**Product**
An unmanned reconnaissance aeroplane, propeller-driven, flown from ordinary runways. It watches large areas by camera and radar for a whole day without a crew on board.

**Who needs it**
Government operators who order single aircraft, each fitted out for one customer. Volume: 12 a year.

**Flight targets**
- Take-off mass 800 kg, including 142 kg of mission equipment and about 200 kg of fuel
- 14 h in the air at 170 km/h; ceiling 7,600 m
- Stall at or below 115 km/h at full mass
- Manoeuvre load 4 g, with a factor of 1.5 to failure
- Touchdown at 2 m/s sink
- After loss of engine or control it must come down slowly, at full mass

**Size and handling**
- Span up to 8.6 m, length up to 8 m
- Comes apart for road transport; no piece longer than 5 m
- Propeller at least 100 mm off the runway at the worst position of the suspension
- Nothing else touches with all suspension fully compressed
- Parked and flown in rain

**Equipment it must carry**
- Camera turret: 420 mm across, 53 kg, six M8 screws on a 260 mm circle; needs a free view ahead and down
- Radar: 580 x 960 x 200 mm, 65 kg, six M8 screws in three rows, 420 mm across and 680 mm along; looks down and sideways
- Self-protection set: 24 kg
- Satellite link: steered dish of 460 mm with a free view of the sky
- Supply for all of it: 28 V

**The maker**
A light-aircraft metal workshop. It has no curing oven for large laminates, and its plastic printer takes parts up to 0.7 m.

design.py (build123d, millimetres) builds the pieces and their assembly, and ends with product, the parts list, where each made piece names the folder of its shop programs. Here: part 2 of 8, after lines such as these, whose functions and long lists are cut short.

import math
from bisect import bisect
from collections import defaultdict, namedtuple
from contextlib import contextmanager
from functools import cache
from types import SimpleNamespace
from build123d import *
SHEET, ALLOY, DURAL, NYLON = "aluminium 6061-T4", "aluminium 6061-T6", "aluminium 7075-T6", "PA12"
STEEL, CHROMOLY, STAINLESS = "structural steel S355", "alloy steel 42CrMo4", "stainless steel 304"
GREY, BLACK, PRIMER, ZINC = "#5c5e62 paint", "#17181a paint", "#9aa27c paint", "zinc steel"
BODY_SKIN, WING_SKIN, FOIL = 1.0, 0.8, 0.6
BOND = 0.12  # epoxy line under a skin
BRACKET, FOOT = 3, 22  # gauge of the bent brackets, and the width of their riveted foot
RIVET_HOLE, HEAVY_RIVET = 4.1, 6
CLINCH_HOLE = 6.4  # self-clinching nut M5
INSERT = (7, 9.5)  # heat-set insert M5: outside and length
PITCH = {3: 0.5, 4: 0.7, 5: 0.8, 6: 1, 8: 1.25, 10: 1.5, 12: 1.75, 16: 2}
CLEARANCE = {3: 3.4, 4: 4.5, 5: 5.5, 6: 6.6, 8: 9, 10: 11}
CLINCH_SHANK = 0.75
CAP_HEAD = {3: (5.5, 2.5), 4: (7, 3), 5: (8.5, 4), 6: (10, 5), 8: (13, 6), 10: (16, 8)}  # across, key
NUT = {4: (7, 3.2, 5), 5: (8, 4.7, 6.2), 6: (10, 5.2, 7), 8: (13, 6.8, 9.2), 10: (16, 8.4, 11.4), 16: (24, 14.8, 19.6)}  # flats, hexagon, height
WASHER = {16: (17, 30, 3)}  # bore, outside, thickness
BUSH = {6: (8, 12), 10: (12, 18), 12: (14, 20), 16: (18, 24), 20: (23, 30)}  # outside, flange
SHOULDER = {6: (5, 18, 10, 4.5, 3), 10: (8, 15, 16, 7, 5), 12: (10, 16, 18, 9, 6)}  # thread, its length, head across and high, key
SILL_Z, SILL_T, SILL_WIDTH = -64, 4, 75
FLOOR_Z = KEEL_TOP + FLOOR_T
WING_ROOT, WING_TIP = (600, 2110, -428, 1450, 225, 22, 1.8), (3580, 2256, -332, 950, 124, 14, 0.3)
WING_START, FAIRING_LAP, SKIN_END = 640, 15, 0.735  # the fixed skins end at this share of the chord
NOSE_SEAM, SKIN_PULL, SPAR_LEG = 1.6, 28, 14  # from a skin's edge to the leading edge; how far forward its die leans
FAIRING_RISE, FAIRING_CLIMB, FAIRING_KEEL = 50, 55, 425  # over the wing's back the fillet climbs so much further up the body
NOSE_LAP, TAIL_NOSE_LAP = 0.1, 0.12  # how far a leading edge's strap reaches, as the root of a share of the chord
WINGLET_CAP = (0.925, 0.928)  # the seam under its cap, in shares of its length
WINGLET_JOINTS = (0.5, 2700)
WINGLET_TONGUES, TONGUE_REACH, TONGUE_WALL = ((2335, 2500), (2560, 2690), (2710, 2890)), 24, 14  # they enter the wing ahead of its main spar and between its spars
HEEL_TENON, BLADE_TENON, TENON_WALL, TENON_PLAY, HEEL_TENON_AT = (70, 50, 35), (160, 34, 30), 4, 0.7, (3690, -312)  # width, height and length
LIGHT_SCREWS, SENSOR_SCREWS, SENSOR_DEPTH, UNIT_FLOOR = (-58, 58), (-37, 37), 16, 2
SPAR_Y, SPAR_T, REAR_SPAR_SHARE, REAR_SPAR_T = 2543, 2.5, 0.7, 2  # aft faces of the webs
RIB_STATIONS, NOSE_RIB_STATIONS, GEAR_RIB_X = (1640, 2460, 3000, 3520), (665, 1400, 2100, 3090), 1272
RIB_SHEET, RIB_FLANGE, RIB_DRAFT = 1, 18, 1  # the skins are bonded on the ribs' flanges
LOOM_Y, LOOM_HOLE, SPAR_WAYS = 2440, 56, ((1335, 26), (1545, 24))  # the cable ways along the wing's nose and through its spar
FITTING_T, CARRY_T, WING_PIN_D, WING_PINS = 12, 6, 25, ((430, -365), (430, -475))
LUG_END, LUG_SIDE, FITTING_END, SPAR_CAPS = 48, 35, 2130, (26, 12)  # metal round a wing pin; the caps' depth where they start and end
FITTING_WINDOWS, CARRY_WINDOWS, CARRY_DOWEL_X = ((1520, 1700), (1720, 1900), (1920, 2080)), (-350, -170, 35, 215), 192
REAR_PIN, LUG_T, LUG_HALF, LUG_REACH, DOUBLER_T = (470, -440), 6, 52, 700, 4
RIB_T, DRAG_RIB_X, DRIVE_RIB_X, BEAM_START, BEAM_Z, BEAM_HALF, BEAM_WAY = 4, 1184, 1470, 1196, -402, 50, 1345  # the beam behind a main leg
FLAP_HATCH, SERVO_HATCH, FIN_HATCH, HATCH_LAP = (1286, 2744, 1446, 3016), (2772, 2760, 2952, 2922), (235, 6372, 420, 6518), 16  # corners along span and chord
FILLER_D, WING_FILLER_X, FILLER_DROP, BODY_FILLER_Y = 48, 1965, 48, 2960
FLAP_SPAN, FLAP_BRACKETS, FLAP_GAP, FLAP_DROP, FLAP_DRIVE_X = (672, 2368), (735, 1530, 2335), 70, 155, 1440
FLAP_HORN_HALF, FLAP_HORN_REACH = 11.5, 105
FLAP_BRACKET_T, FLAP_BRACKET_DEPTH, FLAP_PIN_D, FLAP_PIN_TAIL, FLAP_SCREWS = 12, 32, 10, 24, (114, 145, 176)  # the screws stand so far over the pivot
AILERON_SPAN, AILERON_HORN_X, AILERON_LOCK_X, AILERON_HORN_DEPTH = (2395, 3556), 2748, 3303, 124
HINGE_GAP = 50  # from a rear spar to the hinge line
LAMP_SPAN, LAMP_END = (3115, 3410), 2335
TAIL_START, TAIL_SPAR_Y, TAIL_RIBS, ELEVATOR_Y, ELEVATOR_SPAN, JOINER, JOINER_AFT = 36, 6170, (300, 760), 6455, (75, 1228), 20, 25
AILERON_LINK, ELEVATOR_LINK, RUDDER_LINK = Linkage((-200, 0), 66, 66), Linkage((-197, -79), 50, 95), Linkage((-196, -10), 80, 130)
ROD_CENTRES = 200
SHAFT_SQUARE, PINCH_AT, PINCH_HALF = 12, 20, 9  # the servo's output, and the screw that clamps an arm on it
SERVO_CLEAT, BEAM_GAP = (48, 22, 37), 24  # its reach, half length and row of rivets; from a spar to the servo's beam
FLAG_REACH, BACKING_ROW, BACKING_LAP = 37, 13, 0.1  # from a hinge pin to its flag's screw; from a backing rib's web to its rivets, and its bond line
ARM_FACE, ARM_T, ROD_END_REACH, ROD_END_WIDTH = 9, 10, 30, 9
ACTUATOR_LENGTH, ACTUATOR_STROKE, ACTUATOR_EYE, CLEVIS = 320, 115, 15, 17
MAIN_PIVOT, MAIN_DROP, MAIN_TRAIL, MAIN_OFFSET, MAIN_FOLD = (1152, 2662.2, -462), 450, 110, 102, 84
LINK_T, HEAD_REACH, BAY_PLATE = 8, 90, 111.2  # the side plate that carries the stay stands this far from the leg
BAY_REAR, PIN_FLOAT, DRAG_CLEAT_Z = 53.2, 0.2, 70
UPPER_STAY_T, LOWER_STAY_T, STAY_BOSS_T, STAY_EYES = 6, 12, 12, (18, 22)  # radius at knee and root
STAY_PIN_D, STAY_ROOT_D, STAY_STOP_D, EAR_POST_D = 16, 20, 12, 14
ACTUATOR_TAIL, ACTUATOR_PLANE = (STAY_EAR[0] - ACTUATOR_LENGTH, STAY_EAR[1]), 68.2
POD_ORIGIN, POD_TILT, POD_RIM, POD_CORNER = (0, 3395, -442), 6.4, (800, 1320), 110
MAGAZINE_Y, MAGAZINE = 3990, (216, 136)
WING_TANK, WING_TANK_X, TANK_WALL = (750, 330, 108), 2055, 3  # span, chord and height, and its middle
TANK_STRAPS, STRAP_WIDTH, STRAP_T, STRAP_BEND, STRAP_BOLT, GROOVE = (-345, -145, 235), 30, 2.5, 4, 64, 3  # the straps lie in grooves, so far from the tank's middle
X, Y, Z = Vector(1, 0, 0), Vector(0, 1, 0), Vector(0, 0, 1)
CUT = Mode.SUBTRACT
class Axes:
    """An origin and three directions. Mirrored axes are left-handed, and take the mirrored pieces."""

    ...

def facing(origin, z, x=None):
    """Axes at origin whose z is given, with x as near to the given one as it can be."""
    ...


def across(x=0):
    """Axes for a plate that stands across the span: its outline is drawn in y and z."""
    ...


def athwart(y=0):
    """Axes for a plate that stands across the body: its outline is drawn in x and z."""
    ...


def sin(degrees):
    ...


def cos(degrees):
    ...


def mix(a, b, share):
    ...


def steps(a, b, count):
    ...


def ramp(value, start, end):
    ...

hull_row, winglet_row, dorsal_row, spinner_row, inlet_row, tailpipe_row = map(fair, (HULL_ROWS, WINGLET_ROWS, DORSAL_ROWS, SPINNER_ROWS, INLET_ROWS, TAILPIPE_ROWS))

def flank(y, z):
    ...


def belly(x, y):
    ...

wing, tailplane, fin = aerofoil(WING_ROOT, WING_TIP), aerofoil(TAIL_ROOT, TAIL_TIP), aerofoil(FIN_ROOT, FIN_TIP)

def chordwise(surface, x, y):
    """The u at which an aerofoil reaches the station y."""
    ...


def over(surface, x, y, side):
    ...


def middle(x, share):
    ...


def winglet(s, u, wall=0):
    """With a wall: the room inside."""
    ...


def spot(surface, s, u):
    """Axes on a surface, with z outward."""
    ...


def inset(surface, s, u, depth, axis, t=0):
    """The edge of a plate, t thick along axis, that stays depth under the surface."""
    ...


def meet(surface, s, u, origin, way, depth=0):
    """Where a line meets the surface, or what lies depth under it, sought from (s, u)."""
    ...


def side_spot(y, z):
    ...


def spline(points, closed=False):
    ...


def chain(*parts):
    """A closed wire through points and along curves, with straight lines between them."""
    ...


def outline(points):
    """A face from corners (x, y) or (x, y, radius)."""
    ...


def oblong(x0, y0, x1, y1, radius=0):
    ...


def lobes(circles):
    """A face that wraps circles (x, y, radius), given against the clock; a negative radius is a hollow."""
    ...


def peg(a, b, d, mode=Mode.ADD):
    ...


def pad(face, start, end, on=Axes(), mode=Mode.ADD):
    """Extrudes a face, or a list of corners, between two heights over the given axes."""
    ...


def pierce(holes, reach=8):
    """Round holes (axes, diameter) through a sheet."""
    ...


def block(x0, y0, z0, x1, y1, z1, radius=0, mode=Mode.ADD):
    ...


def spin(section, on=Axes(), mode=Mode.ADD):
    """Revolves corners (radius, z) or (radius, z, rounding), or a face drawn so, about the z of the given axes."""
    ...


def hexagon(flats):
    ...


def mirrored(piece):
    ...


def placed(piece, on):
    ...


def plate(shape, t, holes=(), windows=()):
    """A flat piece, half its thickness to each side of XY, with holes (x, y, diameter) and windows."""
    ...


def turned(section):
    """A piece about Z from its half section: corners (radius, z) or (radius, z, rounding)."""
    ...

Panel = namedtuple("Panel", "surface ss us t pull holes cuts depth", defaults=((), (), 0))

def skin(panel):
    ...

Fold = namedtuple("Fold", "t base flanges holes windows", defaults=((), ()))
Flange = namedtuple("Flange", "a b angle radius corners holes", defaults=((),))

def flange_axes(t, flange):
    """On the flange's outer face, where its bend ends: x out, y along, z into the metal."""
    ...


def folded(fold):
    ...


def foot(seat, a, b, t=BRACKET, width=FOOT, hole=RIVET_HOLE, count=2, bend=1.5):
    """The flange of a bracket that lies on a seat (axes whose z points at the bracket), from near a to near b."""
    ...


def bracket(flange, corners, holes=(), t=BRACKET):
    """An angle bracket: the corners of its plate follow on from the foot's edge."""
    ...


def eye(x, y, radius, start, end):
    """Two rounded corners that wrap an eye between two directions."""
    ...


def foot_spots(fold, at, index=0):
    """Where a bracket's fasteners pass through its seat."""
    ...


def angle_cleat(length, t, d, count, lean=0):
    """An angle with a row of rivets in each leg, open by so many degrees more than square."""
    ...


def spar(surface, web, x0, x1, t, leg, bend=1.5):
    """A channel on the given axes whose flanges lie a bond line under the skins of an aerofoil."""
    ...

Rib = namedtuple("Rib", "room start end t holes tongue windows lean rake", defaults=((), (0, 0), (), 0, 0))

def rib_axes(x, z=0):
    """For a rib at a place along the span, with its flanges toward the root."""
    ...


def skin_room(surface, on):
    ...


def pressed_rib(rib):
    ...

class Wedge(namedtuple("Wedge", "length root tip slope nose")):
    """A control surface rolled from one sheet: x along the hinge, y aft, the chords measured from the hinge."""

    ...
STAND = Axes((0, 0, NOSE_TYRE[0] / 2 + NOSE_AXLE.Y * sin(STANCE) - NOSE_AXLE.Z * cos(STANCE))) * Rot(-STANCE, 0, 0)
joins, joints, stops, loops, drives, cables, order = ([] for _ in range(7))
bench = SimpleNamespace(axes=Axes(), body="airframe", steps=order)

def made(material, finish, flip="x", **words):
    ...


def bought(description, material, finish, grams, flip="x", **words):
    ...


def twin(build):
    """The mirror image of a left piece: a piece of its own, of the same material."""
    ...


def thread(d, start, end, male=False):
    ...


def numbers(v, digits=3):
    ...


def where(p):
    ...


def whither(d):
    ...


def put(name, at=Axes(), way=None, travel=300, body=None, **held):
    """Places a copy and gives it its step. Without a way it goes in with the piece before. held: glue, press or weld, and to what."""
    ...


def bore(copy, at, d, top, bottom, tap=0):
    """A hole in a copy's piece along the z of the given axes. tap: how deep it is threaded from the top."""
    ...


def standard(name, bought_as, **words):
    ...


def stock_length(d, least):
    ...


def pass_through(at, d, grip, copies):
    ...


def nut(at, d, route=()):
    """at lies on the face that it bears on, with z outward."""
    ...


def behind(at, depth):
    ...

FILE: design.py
def insert(at, grip, host):
    """The brass thread in a print, for a later screw."""
    bore(host, at, INSERT[0], 1 - grip, -grip - INSERT[1] - 1.5)
    put("Threaded insert", at * Pos(0, 0, -grip), at.z, 14, press=host)


def panel_screw(at, grip, *through, route=()):
    pass_through(at, CLEARANCE[5], grip, through)
    length = stock_length(5, grip + 3)
    return put(standard(f"Button screw M5x{length}", f"ISO7380 M5x{length}"), at, [at.z * (length + 2), *route])


def bush(at, d, t, host):
    """at lies on the host's face under the flange, with z outward."""
    bore(host, at, BUSH[d][0], 1, -t - 1)
    lining = {"material": "phosphor bronze", "finish": "bronze"} if d > 6 else {"material": "acetal (POM)", "finish": "#d8c878 plastic"}
    name = standard(f"Bush {d}x{t + 1}", f"flanged plain bush {d} x {BUSH[d][0]} x {t + 1}, flange {BUSH[d][1]}", **lining)
    return put(name, at, at.z, t + 4, press=host)


def shoulder_screw(at, d, length, host, t, locked=True, tail=None):
    """A pivot: at lies on the host's face, with z along the shoulder. The host, t thick, is tapped or has a lock nut behind it; without one the nut seats on the shoulder."""
    size = SHOULDER[d][0]
    if locked and host:
        bore(host, at, size + 0.1, 1, -t - 1)
    elif host:
        bore(host, at, size, 0, -t - (t > 8) * 2 * PITCH[size], t)
    tail = tail or (SHOULDER[d][1] if locked else t)
    name = standard(f"Shoulder screw {d}x{length}x{tail}", f"shoulder screw {d} x {length}, M{size} x {tail}, 12.9, with locking patch", material=CHROMOLY, finish="blackened steel",
                    threads=[thread(size, (0, 0, 0), (0, 0, -tail), True)])
    copy = put(name, at, at.z, length + tail + 2)
    if locked:
        nut(behind(at, t), size)
    return copy


def stud_nut(at, t, host, route, d=10):
    """The thin nut inside a skin on a fitting's hollow stud."""
    bore(host, at, d + 0.5, 2, -t - 2)
    put(standard(f"Thin nut M{d}", f"ISO4035 M{d}"), behind(at, t), [at.z * -20, *route])


def hinge(name, on, at, span=None, **words):
    """A body of the same name turns about the z of the given axes, from their x toward their y."""
    at = STAND * bench.axes * at
    joints.append({"name": name, "type": "hinge", "on": on, "moves": name, "at": numbers(at.origin), "axis": numbers(at.x.cross(at.y), 7), **({"range": list(span)} if span else {}), **words})


def slide(name, on, origin, way, span, **words):
    joints.append({"name": name, "type": "slide", "on": on, "moves": name, "at": where(origin), "axis": whither(way), "range": list(span), **words})


def loop(a, b, at, **words):
    loops.append({"between": [a, b], "at": where(at.origin), "axis": whither(at.z), **words})


def drive(joint, fixed, moving, rated, peak, speed, brake=False):
    drives.append({"joint": joint, "by": [fixed, moving], "rated": rated, "peak": peak, "speed": speed, "brake": brake})


# ---------------------------------------------------------------- standard parts


@cache
def make_cap_screw(d, length):
    head, key = CAP_HEAD[d]
    with BuildPart() as part:
        spin([(0, -length), (d / 2, -length), (d / 2, 0), (head / 2, 0), (head / 2, d), (0, d)])
        pad(hexagon(key), 0.45 * d, d, mode=CUT)
    return part.part


@cache
def make_button_screw(d, length):
    with BuildPart() as part:
        spin([(0, -length), (d / 2, -length), (d / 2, 0), (0.95 * d, 0), (0.95 * d, 0.1 * d), (0.4 * d, 0.55 * d), (0, 0.55 * d)])
        pad(hexagon(0.6 * d), 0.15 * d, d, mode=CUT)
    return part.part


@cache
def make_lock_nut(d):
    flats, high, whole = NUT[d]
    with BuildPart() as part:
        pad(hexagon(flats), 0, high)
        peg(Z * high, Z * whole, 0.9 * flats)
        peg(-Z, Z * 2 * whole, d, CUT)
    return part.part


@cache
def make_thin_nut(d):
    with BuildPart() as part:
        pad(hexagon(NUT[d][0]), 0, d / 2)
        peg(-Z, Z * d, d, CUT)
    return part.part


@cache
def make_washer(d):
    inner, outer, t = WASHER[d]
    return turned(oblong(inner / 2, 0, outer / 2, t))


@cache
def make_rivet(d, grip):
    head = [(0.875 * d, 0), (0.55 * d, 0.425 * d), (0, 0.6 * d)]
    return turned([*((r, -grip - z) for r, z in head[::-1]), (d / 2, -grip), (d / 2, 0), *head])


@bought("self-clinching lock nut M5, prevailing torque, for sheet from 0.8", STEEL, ZINC, 1, threads=[thread(5, (0, 0, 2), (0, 0, -CLINCH_SHANK))])
def make_clinch_nut():
    return turned([(2.5, -CLINCH_SHANK), (CLINCH_HOLE / 2, -CLINCH_SHANK), (CLINCH_HOLE / 2, 0), (4.35, 0), (4.35, 2), (2.5, 2)])


@bought("heat-set threaded insert M5 x 9.5, knurled, for plastics", "brass", "brass", 1.5, threads=[thread(5, (0, 0, 0), (0, 0, -INSERT[1]))])
def make_threaded_insert():
    return turned(oblong(2.5, -INSERT[1], INSERT[0] / 2, 0))


@cache
def make_dowel(d, length):
    return turned([(0, 0), (0.4 * d, 0), (d / 2, 0.1 * d), (d / 2, length - 0.1 * d), (0.4 * d, length), (0, length)])


@cache
def make_bush(d, length):
    inner, outer, flange = d / 2 + 0.025, BUSH[d][0] / 2, BUSH[d][1] / 2
    return turned([(inner, 1 - length), (outer, 1 - length), (outer, 0), (flange, 0), (flange, 1), (inner, 1)])


@cache
def make_shoulder_screw(d, length, tail):
    size, _, head, high, key = SHOULDER[d]
    with BuildPart() as part:
        spin([(0, -tail), (size / 2, -tail), (size / 2, 0), (d / 2 - 0.01, 0), (d / 2 - 0.01, length), (head / 2, length), (head / 2, length + high), (0, length + high)])
        pad(hexagon(key), length + 0.4 * high, length + high, mode=CUT)
    return part.part


# ---------------------------------------------------------------- servos, actuators and what links them to the surfaces

SERVO = "rotary servo 28 V 4 A, brushless, steel gears 300:1, output encoder, CAN, IP67, 32 N m at 170 deg/s"
ACTUATOR = "linear actuator 28 V 6 A, self-locking screw, end switches, stroke 115, 4 kN"
ROD_FACE = ARM_FACE + ARM_T  # the rod ends lie against arm and horn here


@bought(SERVO, "aluminium", "#232427 paint", 868, "y")
def make_servo():
    with BuildPart() as case:
        block(-24, -22, -55, 86, 22, 0, 6)
        peg(Z * -10, Z, 16.1, CUT)
    return case.part


@bought(SERVO, CHROMOLY, "steel", 32, "y")
def make_servo_shaft():
    half = SHAFT_SQUARE / 2
    with BuildPart() as shaft:
        peg(Z * -10, Z * ARM_FACE, 16)
        block(-half, -half, 0, half, half, ROD_FACE, 2)
    return shaft.part


# Where a servo sits: axes on its face, the two webs that its beam spans (axes whose z points at the beam), and how far the cleats lie beside the shaft.
Berth = namedtuple("Berth", "link at seats side")


def berth(on, link, seats, side=0):
    """on lies on the hinge and on the horn's face, with x aft and z into the horn."""
    return Berth(link, on.mirrored("z") * Pos(*link.servo, -ROD_FACE), seats, side)


def cleat_corner(place, seat):
    """Axes for a cleat in the corner between a servo's beam and a web."""
    start = place.at.point((0, place.side))
    return facing(start + place.at.x * ((seat.origin - start).dot(seat.z) / place.at.x.dot(seat.z)), -place.at.z, seat.z)


def servo_cleat(place, end):
    (reach, half, row), seat = SERVO_CLEAT, place.seats[end]
    lean = -math.degrees(math.asin(seat.z.dot(place.at.z)))
    flange = foot(facing((0, 0, 0), (cos(lean), 0, sin(lean))), (0, half), (0, -half), hole=HEAVY_RIVET + 0.1)
    return bracket(flange, [(reach, -half, 4), (reach, half, 4)], [(row, v - half, d) for _, v, d in flange.holes])


def servo_beam(place, holes=()):
    """Carries a servo between two webs, so that the rod's pull and the servo's torque reach both as plain forces."""
    front, rear = (place.at.local(cleat_corner(place, seat).origin).X for seat in place.seats)
    return plate(oblong(front + BEAM_GAP, -23, rear - BEAM_GAP, place.side + 25, 4), RIB_T, [(0, 0, 18), *holes])


@made(DURAL, GREY, "z")
def make_servo_arm():
    """Slit through its hub: a screw across the slit draws it tight on the servo's square."""
    half, t = SHAFT_SQUARE / 2 + 0.01, ARM_T / 2
    with BuildPart() as arm:
        pad(lobes([(0, 0, 15), (0, -RUDDER_LINK.arm, 9)]), -t, t)
        block(-PINCH_HALF, 0, -t, PINCH_HALF, PINCH_AT + 6, t, 2)
        block(-half, -half, -t, half, half, t, 1.5, CUT)
        block(-1, 0, -t, 1, 2 * PINCH_AT, t, mode=CUT)
    return arm.part


@bought("rod end M6 female, bore 6", CHROMOLY, ZINC, 27, "z", threads=[thread(6, (ROD_END_REACH, 0, 0), (ROD_END_REACH - 14, 0, 0))])
def make_rod_end():
    with BuildPart() as end:
        peg(Z * -3.4, Z * 3.4, 18)
        peg(Z * -ROD_END_WIDTH / 2, Z * ROD_END_WIDTH / 2, 9)
        block(0, -4, -3, 14, 4, 3)
        peg(X * 12, X * ROD_END_REACH, 9.6)
        peg(X * (ROD_END_REACH - 14), X * 40, 6, CUT)
        peg(Z * -9, Z * 9, 6.02, CUT)
    return end.part


def rod_length(centres):
    return round(centres - 2 * ROD_END_REACH + 20)


def rod_threads(centres):
    length = rod_length(centres)
    return [thread(6, (0, 0, 0), (0, 0, 18), True), thread(6, (0, 0, length), (0, 0, length - 18), True)]


def pushrod(centres):
    return turned(oblong(0, 0, 3, rod_length(centres)))


@made(STAINLESS, "stainless steel", threads=rod_threads(ROD_CENTRES))
def make_pushrod():
    return pushrod(ROD_CENTRES)


def actuator_eye(x):
    peg((x, 0, -ACTUATOR_EYE / 2), (x, 0, ACTUATOR_EYE / 2), 22)
    peg((x, 0, -20), (x, 0, 20), 10.03, CUT)


@bought(ACTUATOR, "aluminium", "#232427 paint", 1350, "z")
def make_actuator():
    with BuildPart() as case:
        block(6, -7, -6, 20, 7, 6)
        actuator_eye(0)
        pad(lobes([(0, 0, 20), (35, 0, 20)]), 14, 60, across())
        peg((60, 35, 0), (150, 35, 0), 36)
        peg(X * 60, X * (ACTUATOR_LENGTH - 28), 28)
        peg(X * 140, X * ACTUATOR_LENGTH, 16.1, CUT)
    return case.part


@bought(ACTUATOR, STAINLESS, "stainless steel", 250, "z")
def make_actuator_rod():
    with BuildPart() as rod:
        peg(X * 140.2, X * (ACTUATOR_LENGTH - 14), 16)
        block(ACTUATOR_LENGTH - 16, -6, -5, ACTUATOR_LENGTH - 6, 6, 5)
        actuator_eye(ACTUATOR_LENGTH)
    return rod.part


POST_LENGTH = BAY_PLATE - ACTUATOR_PLANE - ACTUATOR_EYE / 2 - 0.5
EAR_GRIP = 2 * UPPER_STAY_T + LOWER_STAY_T + 2.4


def eye_stud(z):
    """The journal for an actuator's eye, and the thread for its lock nut."""
    seat, tail = z + ACTUATOR_EYE + 1, math.ceil(NUT[8][2] + 2 * PITCH[8])
    return [(4.985, z), (4.985, seat), (4, seat), (4, seat + tail - 0.9), (3.1, seat + tail), (0, seat + tail)]


def stud_thread(z):
    return [thread(8, (0, 0, eye_stud(z)[1][1]), (0, 0, eye_stud(z)[-1][1]), True)]


@made(CHROMOLY, ZINC, threads=stud_thread(POST_LENGTH))
def make_actuator_post():
    """Stands on a bay plate, and carries the actuator's tail."""
    return turned([(0, 0), (12.5, 0), (13, 0.5), (13, 14), (10, 22), (10, POST_LENGTH - 0.5), (9.5, POST_LENGTH), *eye_stud(POST_LENGTH)])


@made(CHROMOLY, ZINC, threads=stud_thread(POST_LENGTH - 1))
def make_ear_post():
    """Pressed through both plates of an upper stay."""
    r, top = EAR_POST_D / 2 + 0.02, POST_LENGTH - 1
    return turned([(0, 0), (r - 0.7, 0), (r, 0.7), (r, EAR_GRIP), (10, EAR_GRIP), (10, top - 0.5), (9.5, top), *eye_stud(top)])


def hinge_arm():
    return bracket(foot(facing((-HINGE_GAP, 0, 0), X), (-HINGE_GAP, 18.5), (-HINGE_GAP, -18.5), hole=HEAVY_RIVET + 0.1), eye(0, 0, 11, -90, 90))


@made(SHEET, GREY, "y")
def make_hinge_arm():
    return folded(hinge_arm())


@bought("flag pin 6 f7 x 11, keeper for an M5 screw", STAINLESS, "stainless steel", 16, "y")
def make_hinge_pin():
    """It has no thread: its flag, screwed to the hinge arm, keeps it from turning and from coming out."""
    with BuildPart() as pin:
        pad(lobes([(0, 0, 8), (-FLAG_REACH, 0, 6.5)]), -BRACKET, 0)
        spin([(0, 0), (2.99, 0), (2.99, 10.5), (2.49, 11), (0, 11)])
    return pin.part


def horn(seat, link, reach, count):
    """Hangs from the underside of a surface, with its eye under the hinge."""
    level_at = seat.origin.Y
    return bracket(foot(seat, (reach, level_at), (8, level_at), count=count), eye(0, -link.horn, 10, 170, 330))


def backing_place(fold, at, wedge_at):
    """Where the rib behind a riveted foot stands along its surface, and how far aft it reaches."""
    rivets = [wedge_at.local(seat.origin) for seat in foot_spots(fold, at)]
    return round(rivets[0].X - BACKING_ROW), round(max(p.Y for p in rivets) + 14)


# ---------------------------------------------------------------- the wing

LINING = WING_SKIN + BOND  # depth of what is bonded under an aerofoil's skin
FITTING_Y = SPAR_Y - SPAR_T - FITTING_T / 2
REAR_SWEEP = middle(WING_TIP[0], REAR_SPAR_SHARE) - middle(WING_ROOT[0], REAR_SPAR_SHARE)
REAR_WAY = Vector(REAR_SWEEP.X, REAR_SWEEP.Y).normalized()
REAR_WEB = Axes((0, middle(0, REAR_SPAR_SHARE).Y, 0), REAR_WAY, Z, REAR_WAY.cross(Z))  # on the rear spar's aft face
LUG_AT = REAR_WEB * Pos(WING_START / REAR_WAY.X, REAR_PIN[1], REAR_SPAR_T)
DIHEDRAL = math.degrees(math.atan2(WING_TIP[2] - WING_ROOT[2], WING_TIP[0] - WING_ROOT[0]))
WING_END = WING_TIP[0] - 3.5  # the spars stop short of the winglet


def halfway(surface, x, y):
    return (over(surface, x, y, 1) + over(surface, x, y, -1)) / 2


def hung(span, gap, slope, nose):
    """A surface behind the wing's rear spar: the axes of its hinge line, its own axes, and its shape."""
    a, b = (halfway(wing, p.X, p.Y) for p in (middle(x, REAR_SPAR_SHARE) - REAR_WEB.z * gap for x in span))
    along = (b - a).normalized()
    line = Axes(a, along, -REAR_WEB.z, along.cross(-REAR_WEB.z))
    root, tip = (line.local((wing(x + 20, 1) + wing(x + 20, -1)) / 2) for x in span)
    droop = math.degrees(math.atan2(root.Z + tip.Z, root.Y + tip.Y))
    return line, line * Rot(droop, 0, 0), Wedge(round((b - a).length), round(root.Y), round(tip.Y), slope, nose)


FLAP_LINE, FLAP_AT, FLAP = hung(FLAP_SPAN, FLAP_GAP, 0.152, 34)
AILERON_LINE, AILERON_AT, AILERON = hung(AILERON_SPAN, HINGE_GAP, 0.142, 26)
FLAP_WAY = (FLAP_AT * FLAP.underside).z.cross(FLAP_LINE.y).normalized()
FLAP_PIVOT = Axes(FLAP_LINE.point((0, 0, -FLAP_DROP)), FLAP_WAY, FLAP_LINE.y, FLAP_WAY.cross(FLAP_LINE.y))
FLAP_DRIVE = FLAP_PIVOT * across(FLAP_DRIVE_X - FLAP_SPAN[0])  # on the face of the horn that the actuator pushes
FLAP_EYE = Vector(-55, FLAP_DRIVE.local(FLAP_AT.point((FLAP_DRIVE_X - FLAP_SPAN[0], -55, 0))).Y)
FLAP_PIN = facing(FLAP_DRIVE.point(FLAP_EYE - Z * 8), FLAP_WAY, FLAP_AT.y)  # in the middle of the actuator's front eye
FLAP_TAIL = FLAP_DRIVE * Pos(FLAP_EYE - (ACTUATOR_LENGTH, 0, 8))
BEAM_Y = MAIN_PIVOT[1] + BAY_REAR  # its aft face
AILERON_DRIVE = AILERON_LINE * across(AILERON_HORN_X - AILERON_SPAN[0])
AILERON_BERTH = berth(AILERON_DRIVE, AILERON_LINK, (facing(Y * SPAR_Y, Y), REAR_WEB * Pos(0, 0, REAR_SPAR_T)))
AILERON_KEY = AILERON_LINE * facing((AILERON.length, -FLAG_REACH, 0), X)  # the way of a key to the outer flag's screw


def aero_panel(surface, x0, x1, side, share, cuts=(), holes=()):
    """A skin from the leading edge's seam back to a share of the chord."""

    def face(x, v):
        seam = NOSE_SEAM * 2e-3 / (surface(x, 1e-3) - surface(x, -1e-3)).length
        return surface(x, side * seam + (math.sqrt(share) - seam) * v)

    pull = spot(surface, x0, 1e-3 * side).z * sin(SKIN_PULL) + Z * side * cos(SKIN_PULL)
    return Panel(face, steps(x0, x1, 5), sorted(side * v for v in steps(0, 1, 27)), WING_SKIN, pull.normalized(), holes, cuts)


def on_skin(surface, side, corners, radius):
    return [over(surface, p[0], p[1], side) for p in corners], radius


def hatch_opening(surface, corners):
    x0, y0, x1, y1 = corners
    return on_skin(surface, -1, oblong(x0 + HATCH_LAP, y0 + HATCH_LAP, x1 - HATCH_LAP, y1 - HATCH_LAP), 12)


def aero_hatch(surface, corners):
    """Screwed over an opening in the skin underneath."""
    x0, y0, x1, y1 = corners
    return Panel(lambda y, x: over(surface, x, y, -1), steps(y0, y1, 5), steps(x0, x1, 5), WING_SKIN, -Z, depth=-LINING)


def aero_hatch_screws(surface, corners):
    x0, y0, x1, y1 = corners
    xs, ys = (steps(a + HATCH_LAP / 2, b - HATCH_LAP / 2, 3) for a, b in ((x0, x1), (y0, y1)))
    return [spot(surface, x, -chordwise(surface, x, y)) for x in xs for y in ys if (x, y) != (xs[1], ys[1])]


def nose_strap(surface, x0, x1, lap=NOSE_LAP):
    """Bonded inside a leading edge: it joins the two skins and closes the torsion box."""
    return Panel(surface, steps(x0, x1, 5), steps(-lap, lap, 15), FOIL, spot(surface, x0, 0).z, depth=LINING)


def wing_strap(hand):
    """The left one stops at the landing light's lens."""
    return nose_strap(wing, WING_START, LAMP_SPAN[0] - 15 if hand == "left" else WING_TIP[0] - 0.2)


def tip_strap():
    return nose_strap(wing, LAMP_SPAN[1] + 15, WING_TIP[0] - 0.2)


def slot_under(surface, side, on, x0, z0, x1, z1):
    """A slot for what stands in the x-y plane of the given axes, where it passes a skin."""
    return on_skin(surface, side, [tuple(on.point((x, -60, z)))[:2] for x, z, _ in oblong(x0, z0, x1, z1)], 2)


def lamp_notch(side):
    x0, x1 = LAMP_SPAN
    return [wing(x0, 0) - Y * 30, over(wing, x0, LAMP_END, side), over(wing, x1, LAMP_END, side), wing(x1, 0) - Y * 30], 8


def wing_skin(side, hand):
    cuts = [lamp_notch(side)] if hand == "left" else []
    if side < 0:
        front, slot = SPAR_Y - 0.7, MAIN_PIVOT[1] + BAY_REAR + LINK_T + 3
        cuts.append(on_skin(wing, -1, [(600, front), (1240, front), (1240, slot), (1180, slot), (1180, 2780), (895, 2780), (885, 2860), (800, 2948), (600, 2948)], 8))
        cuts += [slot_under(wing, -1, FLAP_PIVOT * across(x - FLAP_SPAN[0]) * Pos(0, 150), -FLAP_GAP - 2, -4, 10, FLAP_BRACKET_T + 4) for x in FLAP_BRACKETS]
        cuts.append(slot_under(wing, -1, AILERON_DRIVE * Pos(*AILERON_LINK.servo), -48, -18, 70, ARM_T + 11))
        cuts += [hatch_opening(wing, corners) for corners in (FLAP_HATCH, SERVO_HATCH)]
    return aero_panel(wing, WING_START, WING_TIP[0] - 0.2, side, SKIN_END, cuts)


@made(SHEET, GREY)
def make_upper_wing_skin_left():
    return skin(wing_skin(1, "left"))


@made(SHEET, GREY)
def make_upper_wing_skin_right():
    return mirrored(skin(wing_skin(1, "right")))


@made(SHEET, GREY)
def make_lower_wing_skin_left():
    return skin(wing_skin(-1, "left"))


@made(SHEET, GREY)
def make_lower_wing_skin_right():
    return mirrored(skin(wing_skin(-1, "right")))


@made(SHEET, GREY)
def make_wing_strap_left():
    return skin(wing_strap("left"))


@made(SHEET, GREY)
def make_wing_strap_right():
    return mirrored(skin(wing_strap("right")))


@made(SHEET, GREY)
def make_tip_strap():
    return skin(tip_strap())


@made(SHEET, GREY)
def make_flap_hatch_left():
    return skin(aero_hatch(wing, FLAP_HATCH))


@twin
def make_flap_hatch_right():
    return mirrored(make_flap_hatch_left())


@made(SHEET, GREY)
def make_servo_hatch_left():
    return skin(aero_hatch(wing, SERVO_HATCH))


@twin
def make_servo_hatch_right():
    return mirrored(make_servo_hatch_left())

def fairing_end(u):
    """Where the root fairing meets the body."""
    at = wing(WING_START - 80, u)
    y = at.Y - 0.8 * FAIRING_RISE * math.exp(-(u / 0.3) ** 2) + 90 * u ** 8
    rise, keel = FAIRING_RISE * (2 * ramp(u, -0.55, 0.55) - 1) * (1 - 0.55 * u ** 4), belly(FAIRING_KEEL, y).Z
    rise += FAIRING_CLIMB * ramp(u, -0.05, 0.45) * (1 - ramp(u, 0.6, 1))
    z = keel + 12 * math.log(1 + math.exp((at.Z + max(rise, rise * (1 - ramp(-u, 0.5, 0.9))) - keel) / 12))
    return side_spot(y, z).point(Z * 2)


def root_fairing(side):
    def face(v, w):
        u = side * 0.008 + 0.985 * w
        end = fairing_end(u)
        return wing(mix(end.X, WING_START + FAIRING_LAP, v), u) + (end - wing(end.X, u)) * abs(1 - v) ** (4 - ramp(u, 0, 0.4) * (1 - ramp(u, 0.6, 1)))

    cuts = [([over(wing, x, y, -1) for x, y in ((680, 2590), (560, 2630), (515, 2700), (515, 2850), (560, 2915), (680, 2960))], 20)] if side < 0 else []
    pull = Vector(0.5, -0.4, 0.77) if side > 0 else Vector(0.35, -0.45, -0.82)
    return Panel(face, steps(0, 1, 21 if side > 0 else 11), sorted(side * w for w in steps(0, 1, 113 if side > 0 else 33)), WING_SKIN, pull.normalized(), (), cuts, -LINING)


@made(SHEET, GREY)
def make_upper_fairing_left():
    return skin(root_fairing(1))


@twin
def make_upper_fairing_right():
    return mirrored(make_upper_fairing_left())


@made(SHEET, GREY)
def make_lower_fairing_left():
    return skin(root_fairing(-1))


@twin
def make_lower_fairing_right():
    return mirrored(make_lower_fairing_left())


@cache
def main_spar():
    return spar(wing, athwart(SPAR_Y), WING_START, WING_END, SPAR_T, 2 * SPAR_LEG - 2, 3)._replace(holes=[(x, spar_middle(x), d) for x, d in SPAR_WAYS])


@made(ALLOY, PRIMER)
def make_main_spar_left():
    return folded(main_spar())


@twin
def make_main_spar_right():
    return mirrored(make_main_spar_left())


@cache
def rear_spar():
    way = REAR_WEB.local(FLAP_DRIVE.point((-FLAP_GAP, FLAP_EYE.Y + 4, -8)))
    return spar(wing, REAR_WEB, WING_START / REAR_WAY.X + 2, WING_END / REAR_WAY.X, REAR_SPAR_T, SPAR_LEG - 3, 3)._replace(holes=[(way.X, way.Y, 46)])


@made(SHEET, PRIMER)
def make_rear_spar_left():
    return folded(rear_spar())


@twin
def make_rear_spar_right():
    return mirrored(make_rear_spar_left())


def spar_middle(x):
    return halfway(wing, x, SPAR_Y).Z


def web_edge(fold, x, side, inward=0.5):
    """A point near the lower or upper edge of a spar's flat web."""
    a, b = (Vector(p) for p in fold.flanges[side > 0][:2])
    return x, mix(a.Y, b.Y, (x - a.X) / (b.X - a.X)) - side * inward


@made(DURAL, PRIMER, "z")
def make_root_fitting():
    """Ends in the two lugs, doubles the spar's web under the gear, and runs on as two tapering caps for as long as the folded spar needs them."""
    (x, top), (_, bottom), (way, d) = *WING_PINS, SPAR_WAYS[0]
    start, end = FITTING_WINDOWS[0][0], FITTING_WINDOWS[-1][1]
    lower, upper = ([(x - LUG_END, z, 34), (600, z), web_edge(main_spar(), 680, side), (*web_edge(main_spar(), FITTING_END, side), 10)] for side, z in ((-1, bottom - LUG_SIDE), (1, top + LUG_SIDE)))
    windows = [[(*web_edge(main_spar(), at, side, mix(*SPAR_CAPS, (at - start) / (end - start))), 20) for at, side in ((a, -1), (b, -1), (b, 1), (a, 1))] for a, b in FITTING_WINDOWS]
    lightening = [(560, (top + bottom) / 2, 64), (740, spar_middle(740), 80), (950, spar_middle(950), 80), (1440, spar_middle(1440), 60), (way, spar_middle(way), d)]
    return plate([*lower, *upper[::-1]], FITTING_T, [*lightening, *((*pin, WING_PIN_D) for pin in WING_PINS)], windows)


def lug_edge(x, side, inward=0.5):
    return x, web_edge(rear_spar(), WING_START / REAR_WAY.X + x, side, inward)[1] - REAR_PIN[1]


def rear_lug():
    """Doubles the rear spar as far as the gear rib, and narrows to the pin."""
    reach, half, eye_radius = WING_START - REAR_PIN[0], LUG_HALF, 24
    leg = [(0, 0), (reach + eye_radius, half - eye_radius + 3, 20), (reach + eye_radius, half + eye_radius - 3, 20), (0, 2 * half)]
    flange = Flange((-2, half), (-2, -half), math.degrees(math.asin(-REAR_WAY.Y)), 28, leg)
    return Fold(LUG_T, [flange.a, flange.b, (20, -half), (*lug_edge(LUG_REACH, -1), 10), (*lug_edge(LUG_REACH, 1), 10), (20, half)], [flange])


@made(ALLOY, PRIMER)
def make_rear_lug_left():
    return folded(rear_lug())


@twin
def make_rear_lug_right():
    return mirrored(make_rear_lug_left())


def wing_rib(x, start, end, t=RIB_SHEET, **words):
    """x is its web's outboard face."""
    return Rib(skin_room(wing, rib_axes(x)), start, end, t, lean=DIHEDRAL, **words)


def nose_web_y(x):
    """The face that a nose rib meets: the root fitting's, or outboard of it the spar's."""
    return SPAR_Y - SPAR_T - FITTING_T * (x < FITTING_END)


def nose_rib(index):
    """It starts behind the strap in the leading edge."""
    x, end = NOSE_RIB_STATIONS[index], SPAR_Y - 2 * SPAR_LEG - 9
    holes = [(LOOM_Y, LOOM_HOLE), *([(LOOM_Y - 130, 90)] if index < 2 else [])]
    return wing_rib(x, round(wing(x, NOSE_LAP).Y) + 10, end, holes=holes, tongue=(nose_web_y(x) - 0.1 - end, 9))


@made(SHEET, PRIMER)
def make_root_nose_rib_left():
    return pressed_rib(nose_rib(0))


@twin
def make_root_nose_rib_right():
    return mirrored(make_root_nose_rib_left())


@made(SHEET, PRIMER)
def make_inner_nose_rib_left():
    return pressed_rib(nose_rib(1))


@twin
def make_inner_nose_rib_right():
    return mirrored(make_inner_nose_rib_left())


@made(SHEET, PRIMER)
def make_middle_nose_rib_left():
    return pressed_rib(nose_rib(2))


@twin
def make_middle_nose_rib_right():
    return mirrored(make_middle_nose_rib_left())


@made(SHEET, PRIMER)
def make_outer_nose_rib_left():
    return pressed_rib(nose_rib(3))


@twin
def make_outer_nose_rib_right():
    return mirrored(make_outer_nose_rib_left())


def rear_web_y(x):
    return middle(x, REAR_SPAR_SHARE).Y - REAR_SPAR_T / REAR_WAY.X


def heavy_rib(x, start, lug, holes, windows=()):
    """x is the middle of its web. lug: how thick the rear spar is doubled behind it."""
    x += RIB_T / 2
    return wing_rib(x, start + 0.1, rear_web_y(x) - lug / REAR_WAY.X - 20.1, RIB_T, holes=holes, tongue=(20, 1), windows=windows)


def gear_rib():
    slot = oblong(BEAM_Y - LINK_T - 0.2, -BEAM_Z - BEAM_HALF - 0.2, BEAM_Y + 0.2, BEAM_HALF + 0.2 - BEAM_Z)
    return heavy_rib(GEAR_RIB_X, SPAR_Y, LUG_T, [(2625, 84), (2830, 80), (2960, 70)], [slot])


def drag_rib():
    """Stands right behind a main leg's rear bearing, and leads the wheel's drag into both skins and the rear spar."""
    return heavy_rib(DRAG_RIB_X, BEAM_Y + LINK_T, LUG_T, [(2830, 80), (2960, 70)])


def drive_rib():
    """Holds down the outer end of the gear beam."""
    return heavy_rib(DRIVE_RIB_X, SPAR_Y, 0, [(2625, 84), (2805, 90), (2950, 70)])


@made(SHEET, PRIMER)
def make_gear_rib_left():
    return pressed_rib(gear_rib())


@twin
def make_gear_rib_right():
    return mirrored(make_gear_rib_left())


@made(SHEET, PRIMER)
def make_drag_rib_left():
    return pressed_rib(drag_rib())


@twin
def make_drag_rib_right():
    return mirrored(make_drag_rib_left())


@made(SHEET, PRIMER)
def make_drive_rib_left():
    return pressed_rib(drive_rib())


@twin
def make_drive_rib_right():
    return mirrored(make_drive_rib_left())


@made(DURAL, PRIMER, "z")
def make_gear_beam():
    """Runs through the gear rib to the drive rib, so that the rear trunnion's load reaches both ribs in their own planes. It also takes the flap's actuator."""
    return plate(oblong(BEAM_START, BEAM_Z - BEAM_HALF, DRIVE_RIB_X - RIB_T / 2 - 0.1, BEAM_Z + BEAM_HALF, 3), LINK_T, [(BEAM_WAY, BEAM_Z, 20)])


def rib_cleat(lean=0):
    return angle_cleat(90, BRACKET, HEAVY_RIVET, 4, lean)


REAR_LEAN = math.degrees(math.asin(REAR_WAY.Y))


@made(STEEL, BLACK, "y")
def make_rib_cleat():
    return folded(rib_cleat())


@made(STEEL, BLACK, "y")
def make_rear_rib_cleat():
    return folded(rib_cleat(REAR_LEAN))


def clevis_axes(side):
    """On a cheek of the fork that holds the flap actuator's tail, with z away from the eye."""
    return facing(FLAP_TAIL.point(Z * side * CLEVIS / 2), FLAP_TAIL.z * side, Y)


def clevis_bracket(side):
    return bracket(foot(clevis_axes(side).inverse() * facing(Y * BEAM_Y, Y), (0, 30), (0, -30), hole=HEAVY_RIVET + 0.1, count=3), eye(0, 0, 14, -90, 90))


@made(SHEET, PRIMER, "y")
def make_inner_clevis_bracket():
    return folded(clevis_bracket(-1))


@made(SHEET, PRIMER, "y")
def make_outer_clevis_bracket():
    return folded(clevis_bracket(1))


@made(ALLOY, PRIMER, "z")
def make_stub_rib():
    """Closes the root fairing beside the flap."""
    x, t = WING_START + 10, 2
    room, ys = skin_room(wing, across(x)), steps(middle(x - 1, REAR_SPAR_SHARE).Y + 0.1, wing(x, 0.985).Y, 6)
    lower, upper = ([Vector(y, side * min(side * room(y, z, side) for z in (-t / 2, t / 2))) for y in ys] for side in (-1, 1))
    return plate(Face(chain(spline(lower), spline(upper[::-1]))), t, [(3200, halfway(wing, x, 3200).Z, 60)])


def box_rib(index):
    """Between the spars. The tank's hose and lead pass the inner one's first hole."""
    x = RIB_STATIONS[index]
    ys = steps(SPAR_Y + 85, rear_web_y(x) - 85, 3) if index else steps(WING_TANK_Y, rear_web_y(x) - 85, 3)
    holes = [(y, round(over(wing, x, y, 1).Z - halfway(wing, x, y).Z, -1) + 10) for y in ys]
    return wing_rib(x, SPAR_Y + 0.1, rear_web_y(x) - SPAR_LEG - 6, holes=holes)


@made(SHEET, PRIMER)
def make_inner_rib_left():
    return pressed_rib(box_rib(0))


@twin
def make_inner_rib_right():
    return mirrored(make_inner_rib_left())


@made(SHEET, PRIMER)
def make_middle_rib_left():
    return pressed_rib(box_rib(1))


@twin
def make_middle_rib_right():
    return mirrored(make_middle_rib_left())


@made(SHEET, PRIMER)
def make_outer_rib_left():
    return pressed_rib(box_rib(2))


@twin
def make_outer_rib_right():
    return mirrored(make_outer_rib_left())


@made(SHEET, PRIMER)
def make_tip_rib_left():
    return pressed_rib(box_rib(3))


@twin
def make_tip_rib_right():
    return mirrored(make_tip_rib_left())


def winglet_body(s0, s1, wall=0):
    def section(s):
        points = [winglet(s, u, wall) for u in steps(-1, 1, 31)]
        return chain(spline(points))

    return Solid.make_loft([section(s) for s in steps(s0, s1, 7)])


LIGHT_SPOT = spot(winglet, 0.73, -0.55)
NAV_LIGHT = facing(LIGHT_SPOT.point(Z * 1.5), LIGHT_SPOT.z, Y)


WINGLET_WAY = Vector(cos(DIHEDRAL), 0, sin(DIHEDRAL))
HEEL_JOINT = facing((HEEL_TENON_AT[0], WINGLET_JOINTS[1], HEEL_TENON_AT[1]), -Y, (cos(15), 0, sin(15)))


def tenon(size, on, spare, start, end, mode=Mode.ADD, play=0):
    """The outline of a hollow tenon between two prints, so much larger all round, and wider by the play."""
    w, h = (size[0] + play) / 2 + spare, size[1] / 2 + spare
    pad(oblong(-w, -h, w, h, 10 + spare), start, end, on, mode)


def add_tenon(size, on):
    tenon(size, on, 0, -2, size[2])
    tenon(size, on, -TENON_WALL, -6, size[2], CUT)


def add_mortise(size, on):
    tenon(size, on, TENON_WALL, 1, size[2] + 2)
    tenon(size, on, 0.15, -1, size[2] + 2, CUT, TENON_PLAY)


def winglet_tongue(y0, y1):
    """Lies under both skins, which are screwed to it."""
    upper, lower = ([inset(wing, WING_TIP[0], side * chordwise(wing, WING_TIP[0], y), WING_SKIN + 0.08, X) for y in steps(y0, y1, 6)] for side in (1, -1))
    add(Solid.extrude(Face(chain(spline(upper), spline(lower[::-1]))).translate(WINGLET_WAY * 2), WINGLET_WAY * -(TONGUE_REACH + 2)))
    pocket = [(p.Y + aft, p.Z + side * TONGUE_WALL, 8) for p, aft, side in ((lower[0], 4, 1), (lower[-1], -4, 1), (upper[-1], -4, -1), (upper[0], 4, -1))]
    pad(pocket, -TONGUE_REACH - 5, 0.1, across(WING_TIP[0]), CUT)


def tongue_screws(index):
    x, (y0, y1) = WING_TIP[0] - TONGUE_REACH / 2, WINGLET_TONGUES[index]
    return [(side, spot(wing, x, side * chordwise(wing, x, y))) for y in (y0 + 25, y1 - 25) for side in (1, -1)]


def winglet_root(y0, y1, tongues):
    split, joint = WINGLET_JOINTS
    with BuildPart() as shell:
        add(winglet_body(0, split))
        add(winglet_body(0.01, split - 0.008, 3).cut(Solid.make_box(400, 6, 400, Plane((3500, joint - 3, -500)))), mode=CUT)
        block(3500, y0, -500, 4000, y1, 0, mode=Mode.INTERSECT)
        for span in tongues:
            winglet_tongue(*span)
        pierce([(facing(halfway(wing, WING_TIP[0], y), X), 36) for y in (LOOM_Y, 2800)], 4)
        peg(AILERON_KEY.origin, AILERON_KEY.point(Z * 300), 12, CUT)
    return shell.part


def winglet_way():
    """In the joint under the blade, with z up it."""
    split = WINGLET_JOINTS[0]
    cant = winglet_row(split)[5]
    return facing((winglet(split, 0.6) + winglet(split, -0.6)) / 2, (cos(cant), 0, sin(cant)), Y)


@made(NYLON, GREY)
def make_winglet_nose_left():
    with BuildPart() as shell:
        add(winglet_root(2000, WINGLET_JOINTS[1] - 0.05, WINGLET_TONGUES[:2]))
        add_mortise(HEEL_TENON, HEEL_JOINT)
    return shell.part


@twin
def make_winglet_nose_right():
    return mirrored(make_winglet_nose_left())


@made(NYLON, GREY)
def make_winglet_heel_left():
    with BuildPart() as shell:
        add(winglet_root(WINGLET_JOINTS[1] + 0.05, 3400, WINGLET_TONGUES[2:]))
        add_tenon(HEEL_TENON, HEEL_JOINT)
        add_mortise(BLADE_TENON, behind(winglet_way(), 0))
    return shell.part


@twin
def make_winglet_heel_right():
    return mirrored(make_winglet_heel_left())


@made(NYLON, GREY)
def make_winglet_blade_left():
    split = WINGLET_JOINTS[0]
    with BuildPart() as shell:
        add(winglet_body(split + 0.0001, 1))
        add(winglet_body(split + 0.008, 0.99, 3), mode=CUT)
        add(winglet_body(*WINGLET_CAP, -1).cut(winglet_body(WINGLET_CAP[0] - 0.02, WINGLET_CAP[1] + 0.02, 0.7)), mode=CUT)
        pad(outline(oblong(-80, -21, 80, 21, 20)), -14, 0, NAV_LIGHT)
        peg(NAV_LIGHT.origin, NAV_LIGHT.point(Z * -14), 10.5, CUT)
        add_tenon(BLADE_TENON, behind(winglet_way(), 0))
    return shell.part


@twin
def make_winglet_blade_right():
    return mirrored(make_winglet_blade_left())


@bought("LED position and strobe light 28 V 12 W", "PC", "#303236 plastic", 110, "y")
def make_position_light():
    with BuildPart() as light:
        pad(oblong(-78, -19, 78, 19, 18.5), 0, 14)
        chamfer(light.edges().group_by(Axis.Z)[-1], 5)
        peg(Z * -8, Z, 10)
        for x in LIGHT_SCREWS:
            peg((x, 0, UNIT_FLOOR), (x, 0, 14), 11, CUT)
    return light.part


def lens_body(depth, x0, x1, y1):
    sections = []
    for x in (x0, x1):
        u = chordwise(wing, x, y1)
        sections.append(chain(spline([inset(wing, x, v, depth, X) for v in steps(-u, u, 24)])))
    return Solid.make_loft(sections, True)


@made("PC", "#202124 plastic")
def make_lamp_lens():
    x0, x1 = LAMP_SPAN[0] - 14, LAMP_SPAN[1] + 14
    with BuildPart() as lens:
        add(lens_body(LINING, x0, x1, LAMP_END + 25))
        add(lens_body(LINING + 2, x0 - 5, x1 + 5, LAMP_END + 40), mode=CUT)
        block(3000, LAMP_END + 14, -600, 3600, 2500, 0, mode=CUT)
    return lens.part


@bought("LED landing light 28 V 45 W", "aluminium", "aluminium", 480)
def make_landing_light():
    with BuildPart() as lamp:
        block(0, -24, -18, 300, 24, 18, 3)
        for x in range(60, 300, 50):
            spin([(0, 0), (15, 0), (6, 12), (0, 12)], facing((x, -24, 0), Y), CUT)
    return lamp.part


STUD = [thread(10, (0, 0, 0), (0, 0, -12), True)]


@bought("heated pitot-static probe with air data sensor, 28 V 60 W, M10 stud", "aluminium", "#b8babd paint", 150, "y", threads=STUD)
def make_pitot_probe():
    down, ahead = Vector(sin(18), 0, cos(18)), Vector(-cos(18), 0, sin(18))
    knee = Z * 3 + down * 92
    with BuildPart() as probe:
        spin([(0, -12), (5, -12), (5, 0), (10, 0), (10, 5), (0, 5)])
        peg(Z * 3, knee, 10)
        add(Solid.make_sphere(5.6).translate(knee))
        spin([(0, 0), (4.5, 0), (4.5, 160), (2, 175), (1.5, 175), (1.5, 160), (0, 160)], facing(knee, ahead))
    return probe.part


@bought("laser warning sensor 28 V 3 W, M10 stud", "aluminium", "#45474b paint", 160, threads=STUD)
def make_tip_sensor():
    return turned([(0, -12), (5, -12), (5, 0), (24, 0), (24, 16), (21, 18), (17, 50, 4), (0, 50)])


@bought("fuel tank vent with flame trap, M10 stud", "aluminium", BLACK, 40, threads=STUD)
def make_tank_vent():
    return turned([(3, -12), (5, -12), (5, 0), (14, 0), (14, 24, 10), (3, 24)])


# Flaps and ailerons


def horn_x(side, out):
    """Along the flap, so far outside the gap between its two horns."""
    return FLAP_AT.local(FLAP_PIN.origin).X + side * (CLEVIS / 2 + out)


@made(SHEET, GREY)
def make_flap_left():
    slots = [oblong(x - 2, -FLAP_HORN_HALF - 0.3, x + 2, FLAP_HORN_HALF + 0.3) for x in (horn_x(side, BRACKET / 2) for side in (-1, 1))]
    return placed(folded(FLAP.sheet()._replace(windows=slots)), FLAP.web)


@twin
def make_flap_right():
    return mirrored(make_flap_left())


def flap_rib_x(index):
    return (4, horn_x(-1, BRACKET + 0.1), horn_x(1, BRACKET + 2.1), FLAP.length - 2)[index]


@made(ALLOY, GREY, "z")
def make_flap_root_rib():
    return FLAP.rib(flap_rib_x(0), 2)


@made(ALLOY, PRIMER, "z")
def make_flap_middle_rib():
    return FLAP.rib(flap_rib_x(2), 2, [(110, 0, 40), (175, 0, 24)])


@made(ALLOY, GREY, "z")
def make_flap_tip_rib():
    return FLAP.rib(flap_rib_x(3), 2)


@made(DURAL, GREY, "z")
def make_flap_bracket():
    """Three screws draw its front edge to the rear spar, in the plane of its load."""
    front, rear, top = -FLAP_GAP, FLAP_BRACKET_DEPTH - FLAP_GAP, FLAP_SCREWS[-1] + 10
    return plate([(front, top), (front, 96, 30), *eye(0, 0, 12, -150, 30), (-20, 66, 20), (rear, 108, 20), (rear, top, 6)], FLAP_BRACKET_T)


@made(ALLOY, PRIMER, "z")
def make_flap_doubler():
    """Before the rear spar's web, it spreads a flap bracket's screws toward both flanges."""
    half = (FLAP_SCREWS[-1] - FLAP_SCREWS[0]) / 2 + 9
    return plate(oblong(-28, -half, 28, half, 5), LUG_T)


def flap_arm():
    seat = (FLAP_PIVOT * across()).inverse() * FLAP_AT * FLAP.underside
    return bracket(foot(seat, (135, 100), (12, 100), count=5), eye(0, 0, 14, 170, 320))


@made(SHEET, GREY)
def make_flap_arm_left():
    return folded(flap_arm())


@twin
def make_flap_arm_right():
    return mirrored(make_flap_arm_left())


def flap_arm_axes(index):
    return FLAP_PIVOT * across(FLAP_BRACKETS[index] - FLAP_SPAN[0] - 1).mirrored("z")


def flap_backing(index):
    return backing_place(flap_arm(), flap_arm_axes(index), FLAP_AT)


@made(SHEET, PRIMER, "y")
def make_inner_flap_hinge_rib():
    return folded(FLAP.backing(*flap_backing(0)))


@made(SHEET, PRIMER, "y")
def make_middle_flap_hinge_rib():
    return folded(FLAP.backing(*flap_backing(1)))


@made(SHEET, PRIMER, "y")
def make_outer_flap_hinge_rib():
    return folded(FLAP.backing(*flap_backing(2)))


@made(DURAL, PRIMER, "z")
def make_flap_horn_blade():
    """Two of these pass through the flap's nose, each bonded flat to a rib, and take the actuator's eye between them."""
    return plate(lobes([(0, 0, FLAP_HORN_HALF), (FLAP_HORN_REACH, 0, FLAP_HORN_HALF)]), BRACKET)


@made(SHEET, GREY)
def make_aileron_left():
    return placed(folded(AILERON.sheet()), AILERON.web)


@twin
def make_aileron_right():
    return mirrored(make_aileron_left())


@made(ALLOY, GREY, "z")
def make_aileron_root_rib():
    return AILERON.rib(6, 6)


@made(ALLOY, GREY, "z")
def make_aileron_tip_rib():
    return AILERON.rib(AILERON.length, 6)


def seat_under(on, wedge_at, wedge):
    """A surface's underside as the given axes see it, where it crosses their y."""
    seat = on.inverse() * wedge_at * wedge.underside
    return facing(Y * (seat.origin.dot(seat.z) / seat.z.Y), seat.z)


def aileron_horn():
    """Two of these slim blades hang under an aileron: the inner one takes the rod, the outer one the gust lock on the ground."""
    seat, eye_y, tip = seat_under(AILERON_DRIVE, AILERON_AT, AILERON), -AILERON_LINK.horn, -AILERON_HORN_DEPTH
    return bracket(foot(seat, (120, seat.origin.Y), (8, seat.origin.Y), count=3), [(-16, eye_y + 4, 10), (44, tip, 8), (58, tip, 8), (120, eye_y + 10, 20)])


@made(SHEET, BLACK)
def make_aileron_horn_left():
    return folded(aileron_horn())


@twin
def make_aileron_horn_right():
    return mirrored(make_aileron_horn_left())


LOCK_PLANE = AILERON_LINE * across(AILERON_LOCK_X - AILERON_SPAN[0])
LOCK_AT = LOCK_PLANE * Pos(seat_under(LOCK_PLANE, AILERON_AT, AILERON).origin - seat_under(AILERON_DRIVE, AILERON_AT, AILERON).origin)


HORN_BACKING, LOCK_BACKING = backing_place(aileron_horn(), AILERON_DRIVE, AILERON_AT), backing_place(aileron_horn(), LOCK_AT, AILERON_AT)


@made(SHEET, PRIMER, "y")
def make_aileron_horn_rib():
    return folded(AILERON.backing(*HORN_BACKING))


@made(SHEET, PRIMER, "y")
def make_aileron_lock_rib():
    return folded(AILERON.backing(*LOCK_BACKING))


@made(DURAL, PRIMER, "z")
def make_aileron_servo_beam():
    return servo_beam(AILERON_BERTH, [(-80, 0, 20)])


@made(STEEL, BLACK, "y")
def make_servo_cleat():
    return folded(servo_cleat(AILERON_BERTH, 1))


@made(STEEL, BLACK, "y")
def make_wing_servo_cleat():
    return folded(servo_cleat(AILERON_BERTH, 0))


# Tanks


def tank_body(sections, radius):
    """sections: (x, corners in y and z) at both ends."""
    body = Solid.make_loft([across(x).plane * outline(corners).outer_wire() for x, corners in sections], True)
    return body.fillet(radius, body.edges())


WING_TANK_Y, TANK_CORNER = SPAR_Y + WING_TANK[1] / 2, 26
TANK_RISE = Vector(1000, 0, spar_middle(WING_TANK_X + 500) - spar_middle(WING_TANK_X - 500))
WING_TANK_AT = facing((WING_TANK_X, WING_TANK_Y, spar_middle(WING_TANK_X)), TANK_RISE.cross(Y), TANK_RISE)
FILLER_SPOT = meet(wing, WING_FILLER_X, 0.65, WING_TANK_AT.point(X * (WING_FILLER_X - WING_TANK_X)), WING_TANK_AT.z, -BOND)
WING_FILLER_AT = facing(FILLER_SPOT.origin, FILLER_SPOT.z, WING_TANK_AT.z)


def wing_tank_body(wall=0):
    """Alike fore and aft, so that one mould serves both wings."""
    length, chord, height = (size / 2 - wall for size in WING_TANK)
    flat, flank_run = STRAP_WIDTH / 2 + 1 + 0.3 * wall, 5
    grooves = [(x + side * (flat + run), depth) for x in TANK_STRAPS for side, run, depth in ((-1, flank_run, 0), (-1, 0, GROOVE), (1, 0, GROOVE), (1, flank_run, 0))]
    stations = [(-length, 0), *grooves, (length, 0)]
    sections = [across(x).plane * outline(oblong(depth - chord, depth - height, chord - depth, height - depth, TANK_CORNER - wall - depth)).outer_wire() for x, depth in stations]
    body = Solid.make_loft(sections, True)
    return body.fillet(8 - wall, [edge for edge in body.edges() if abs(edge.center().X) > length - 0.01])


@made("PA6", "#d9d6c8 plastic", "y")
def make_wing_tank():
    with BuildPart() as tank:
        add(wing_tank_body())
        add(wing_tank_body(TANK_WALL), mode=CUT)
    return tank.part


def tank_strap_line(depth):
    """Half of a strap, so far out from its inner face, from a foot's tip to behind the tank: corners (y, z, radius)."""
    front, rear, top = -WING_TANK[1] / 2, WING_TANK[1] / 2 - GROOVE, WING_TANK[2] / 2 - GROOVE
    return [(front + depth, STRAP_BOLT + 9, 0), (front + depth, top + depth, STRAP_BEND + STRAP_T - depth), (rear + depth, top + depth, TANK_CORNER - GROOVE + depth)]


@made(SHEET, PRIMER, "z")
def make_tank_strap():
    """Bolted to the main spar by both feet, it draws the tank against the web."""
    inner, outer = ([*half, *((y, -z, r) for y, z, r in half[::-1])] for half in map(tank_strap_line, (0, STRAP_T)))
    with BuildPart() as band:
        pad([*inner, *outer[::-1]], -STRAP_WIDTH / 2, STRAP_WIDTH / 2, across())
    return band.part


@bought("tank fitting for 8 mm fuel hose, with FKM grommet", "brass", "brass", 25)
def make_tank_fitting():
    return turned([(3, -6), (8, -6), (8, 0), (12, 0), (12, 3), (4.5, 3), (4.5, 16), (3, 16)])


@bought("hydrostatic fuel level sender 28 V, CAN, with FKM grommet", "aluminium", "#232427 paint", 60)
def make_level_sender():
    return turned([(0, -20), (5, -20), (5, -6), (8, -6), (8, 0), (16, 0), (16, 16, 2), (0, 16)])


def filler_section(length, cap, outside):
    """A neck that reaches so far under z = 0, shut by a cap at its top."""
    r = FILLER_D / 2
    return [(r - 2, -length), (r - 0.8, -length), (r, 0.8 - length), *outside, (0, cap - 12), (r - 2, cap - 12)]


@bought("flush fuel filler with angled neck, vented locking cap and FKM tank grommet", "aluminium", "#45474b paint", 160, "y")
def make_wing_filler():
    r, neck = FILLER_D / 2, facing((0, 0, 0), WING_FILLER_AT.local(WING_FILLER_AT.origin + WING_TANK_AT.z))
    with BuildPart() as filler:
        spin([(r - 2, -FILLER_DROP), (r - 0.8, -FILLER_DROP), (r, 0.8 - FILLER_DROP), (r, 4), (r - 2, 4)], neck)
        block(-40, -40, 1, 40, 40, 10, mode=CUT)
        spin([(0, 0), (36, 0), (35, 2), (24, 2), (22, 6, 2), (0, 6)])
    return filler.part


# ---------------------------------------------------------------- the body

INSIDE = BODY_SKIN + BOND  # depth of what is bonded under a body skin
SILL_TOP = SILL_Z + SILL_T
SPAR_FRAME_Y = FITTING_Y - FITTING_T / 2 - CARRY_T - 0.2
REAR_FRAME_Y = (LUG_AT * flange_axes(LUG_T, rear_lug().flanges[0])).point(Z * LUG_T).Y - 0.1
POD = Axes(POD_ORIGIN) * Rot(POD_TILT, 0, 0)
MAGAZINE_AT = facing(flank(MAGAZINE_Y, FLOOR_Z + MAGAZINE[1] / 2), Vector(1, -side_spot(MAGAZINE_Y, -100).x.X / side_spot(MAGAZINE_Y, -100).x.Y, 0), Y)
TAILPLANE_NOTCH = TAIL_SPAR_Y - 22
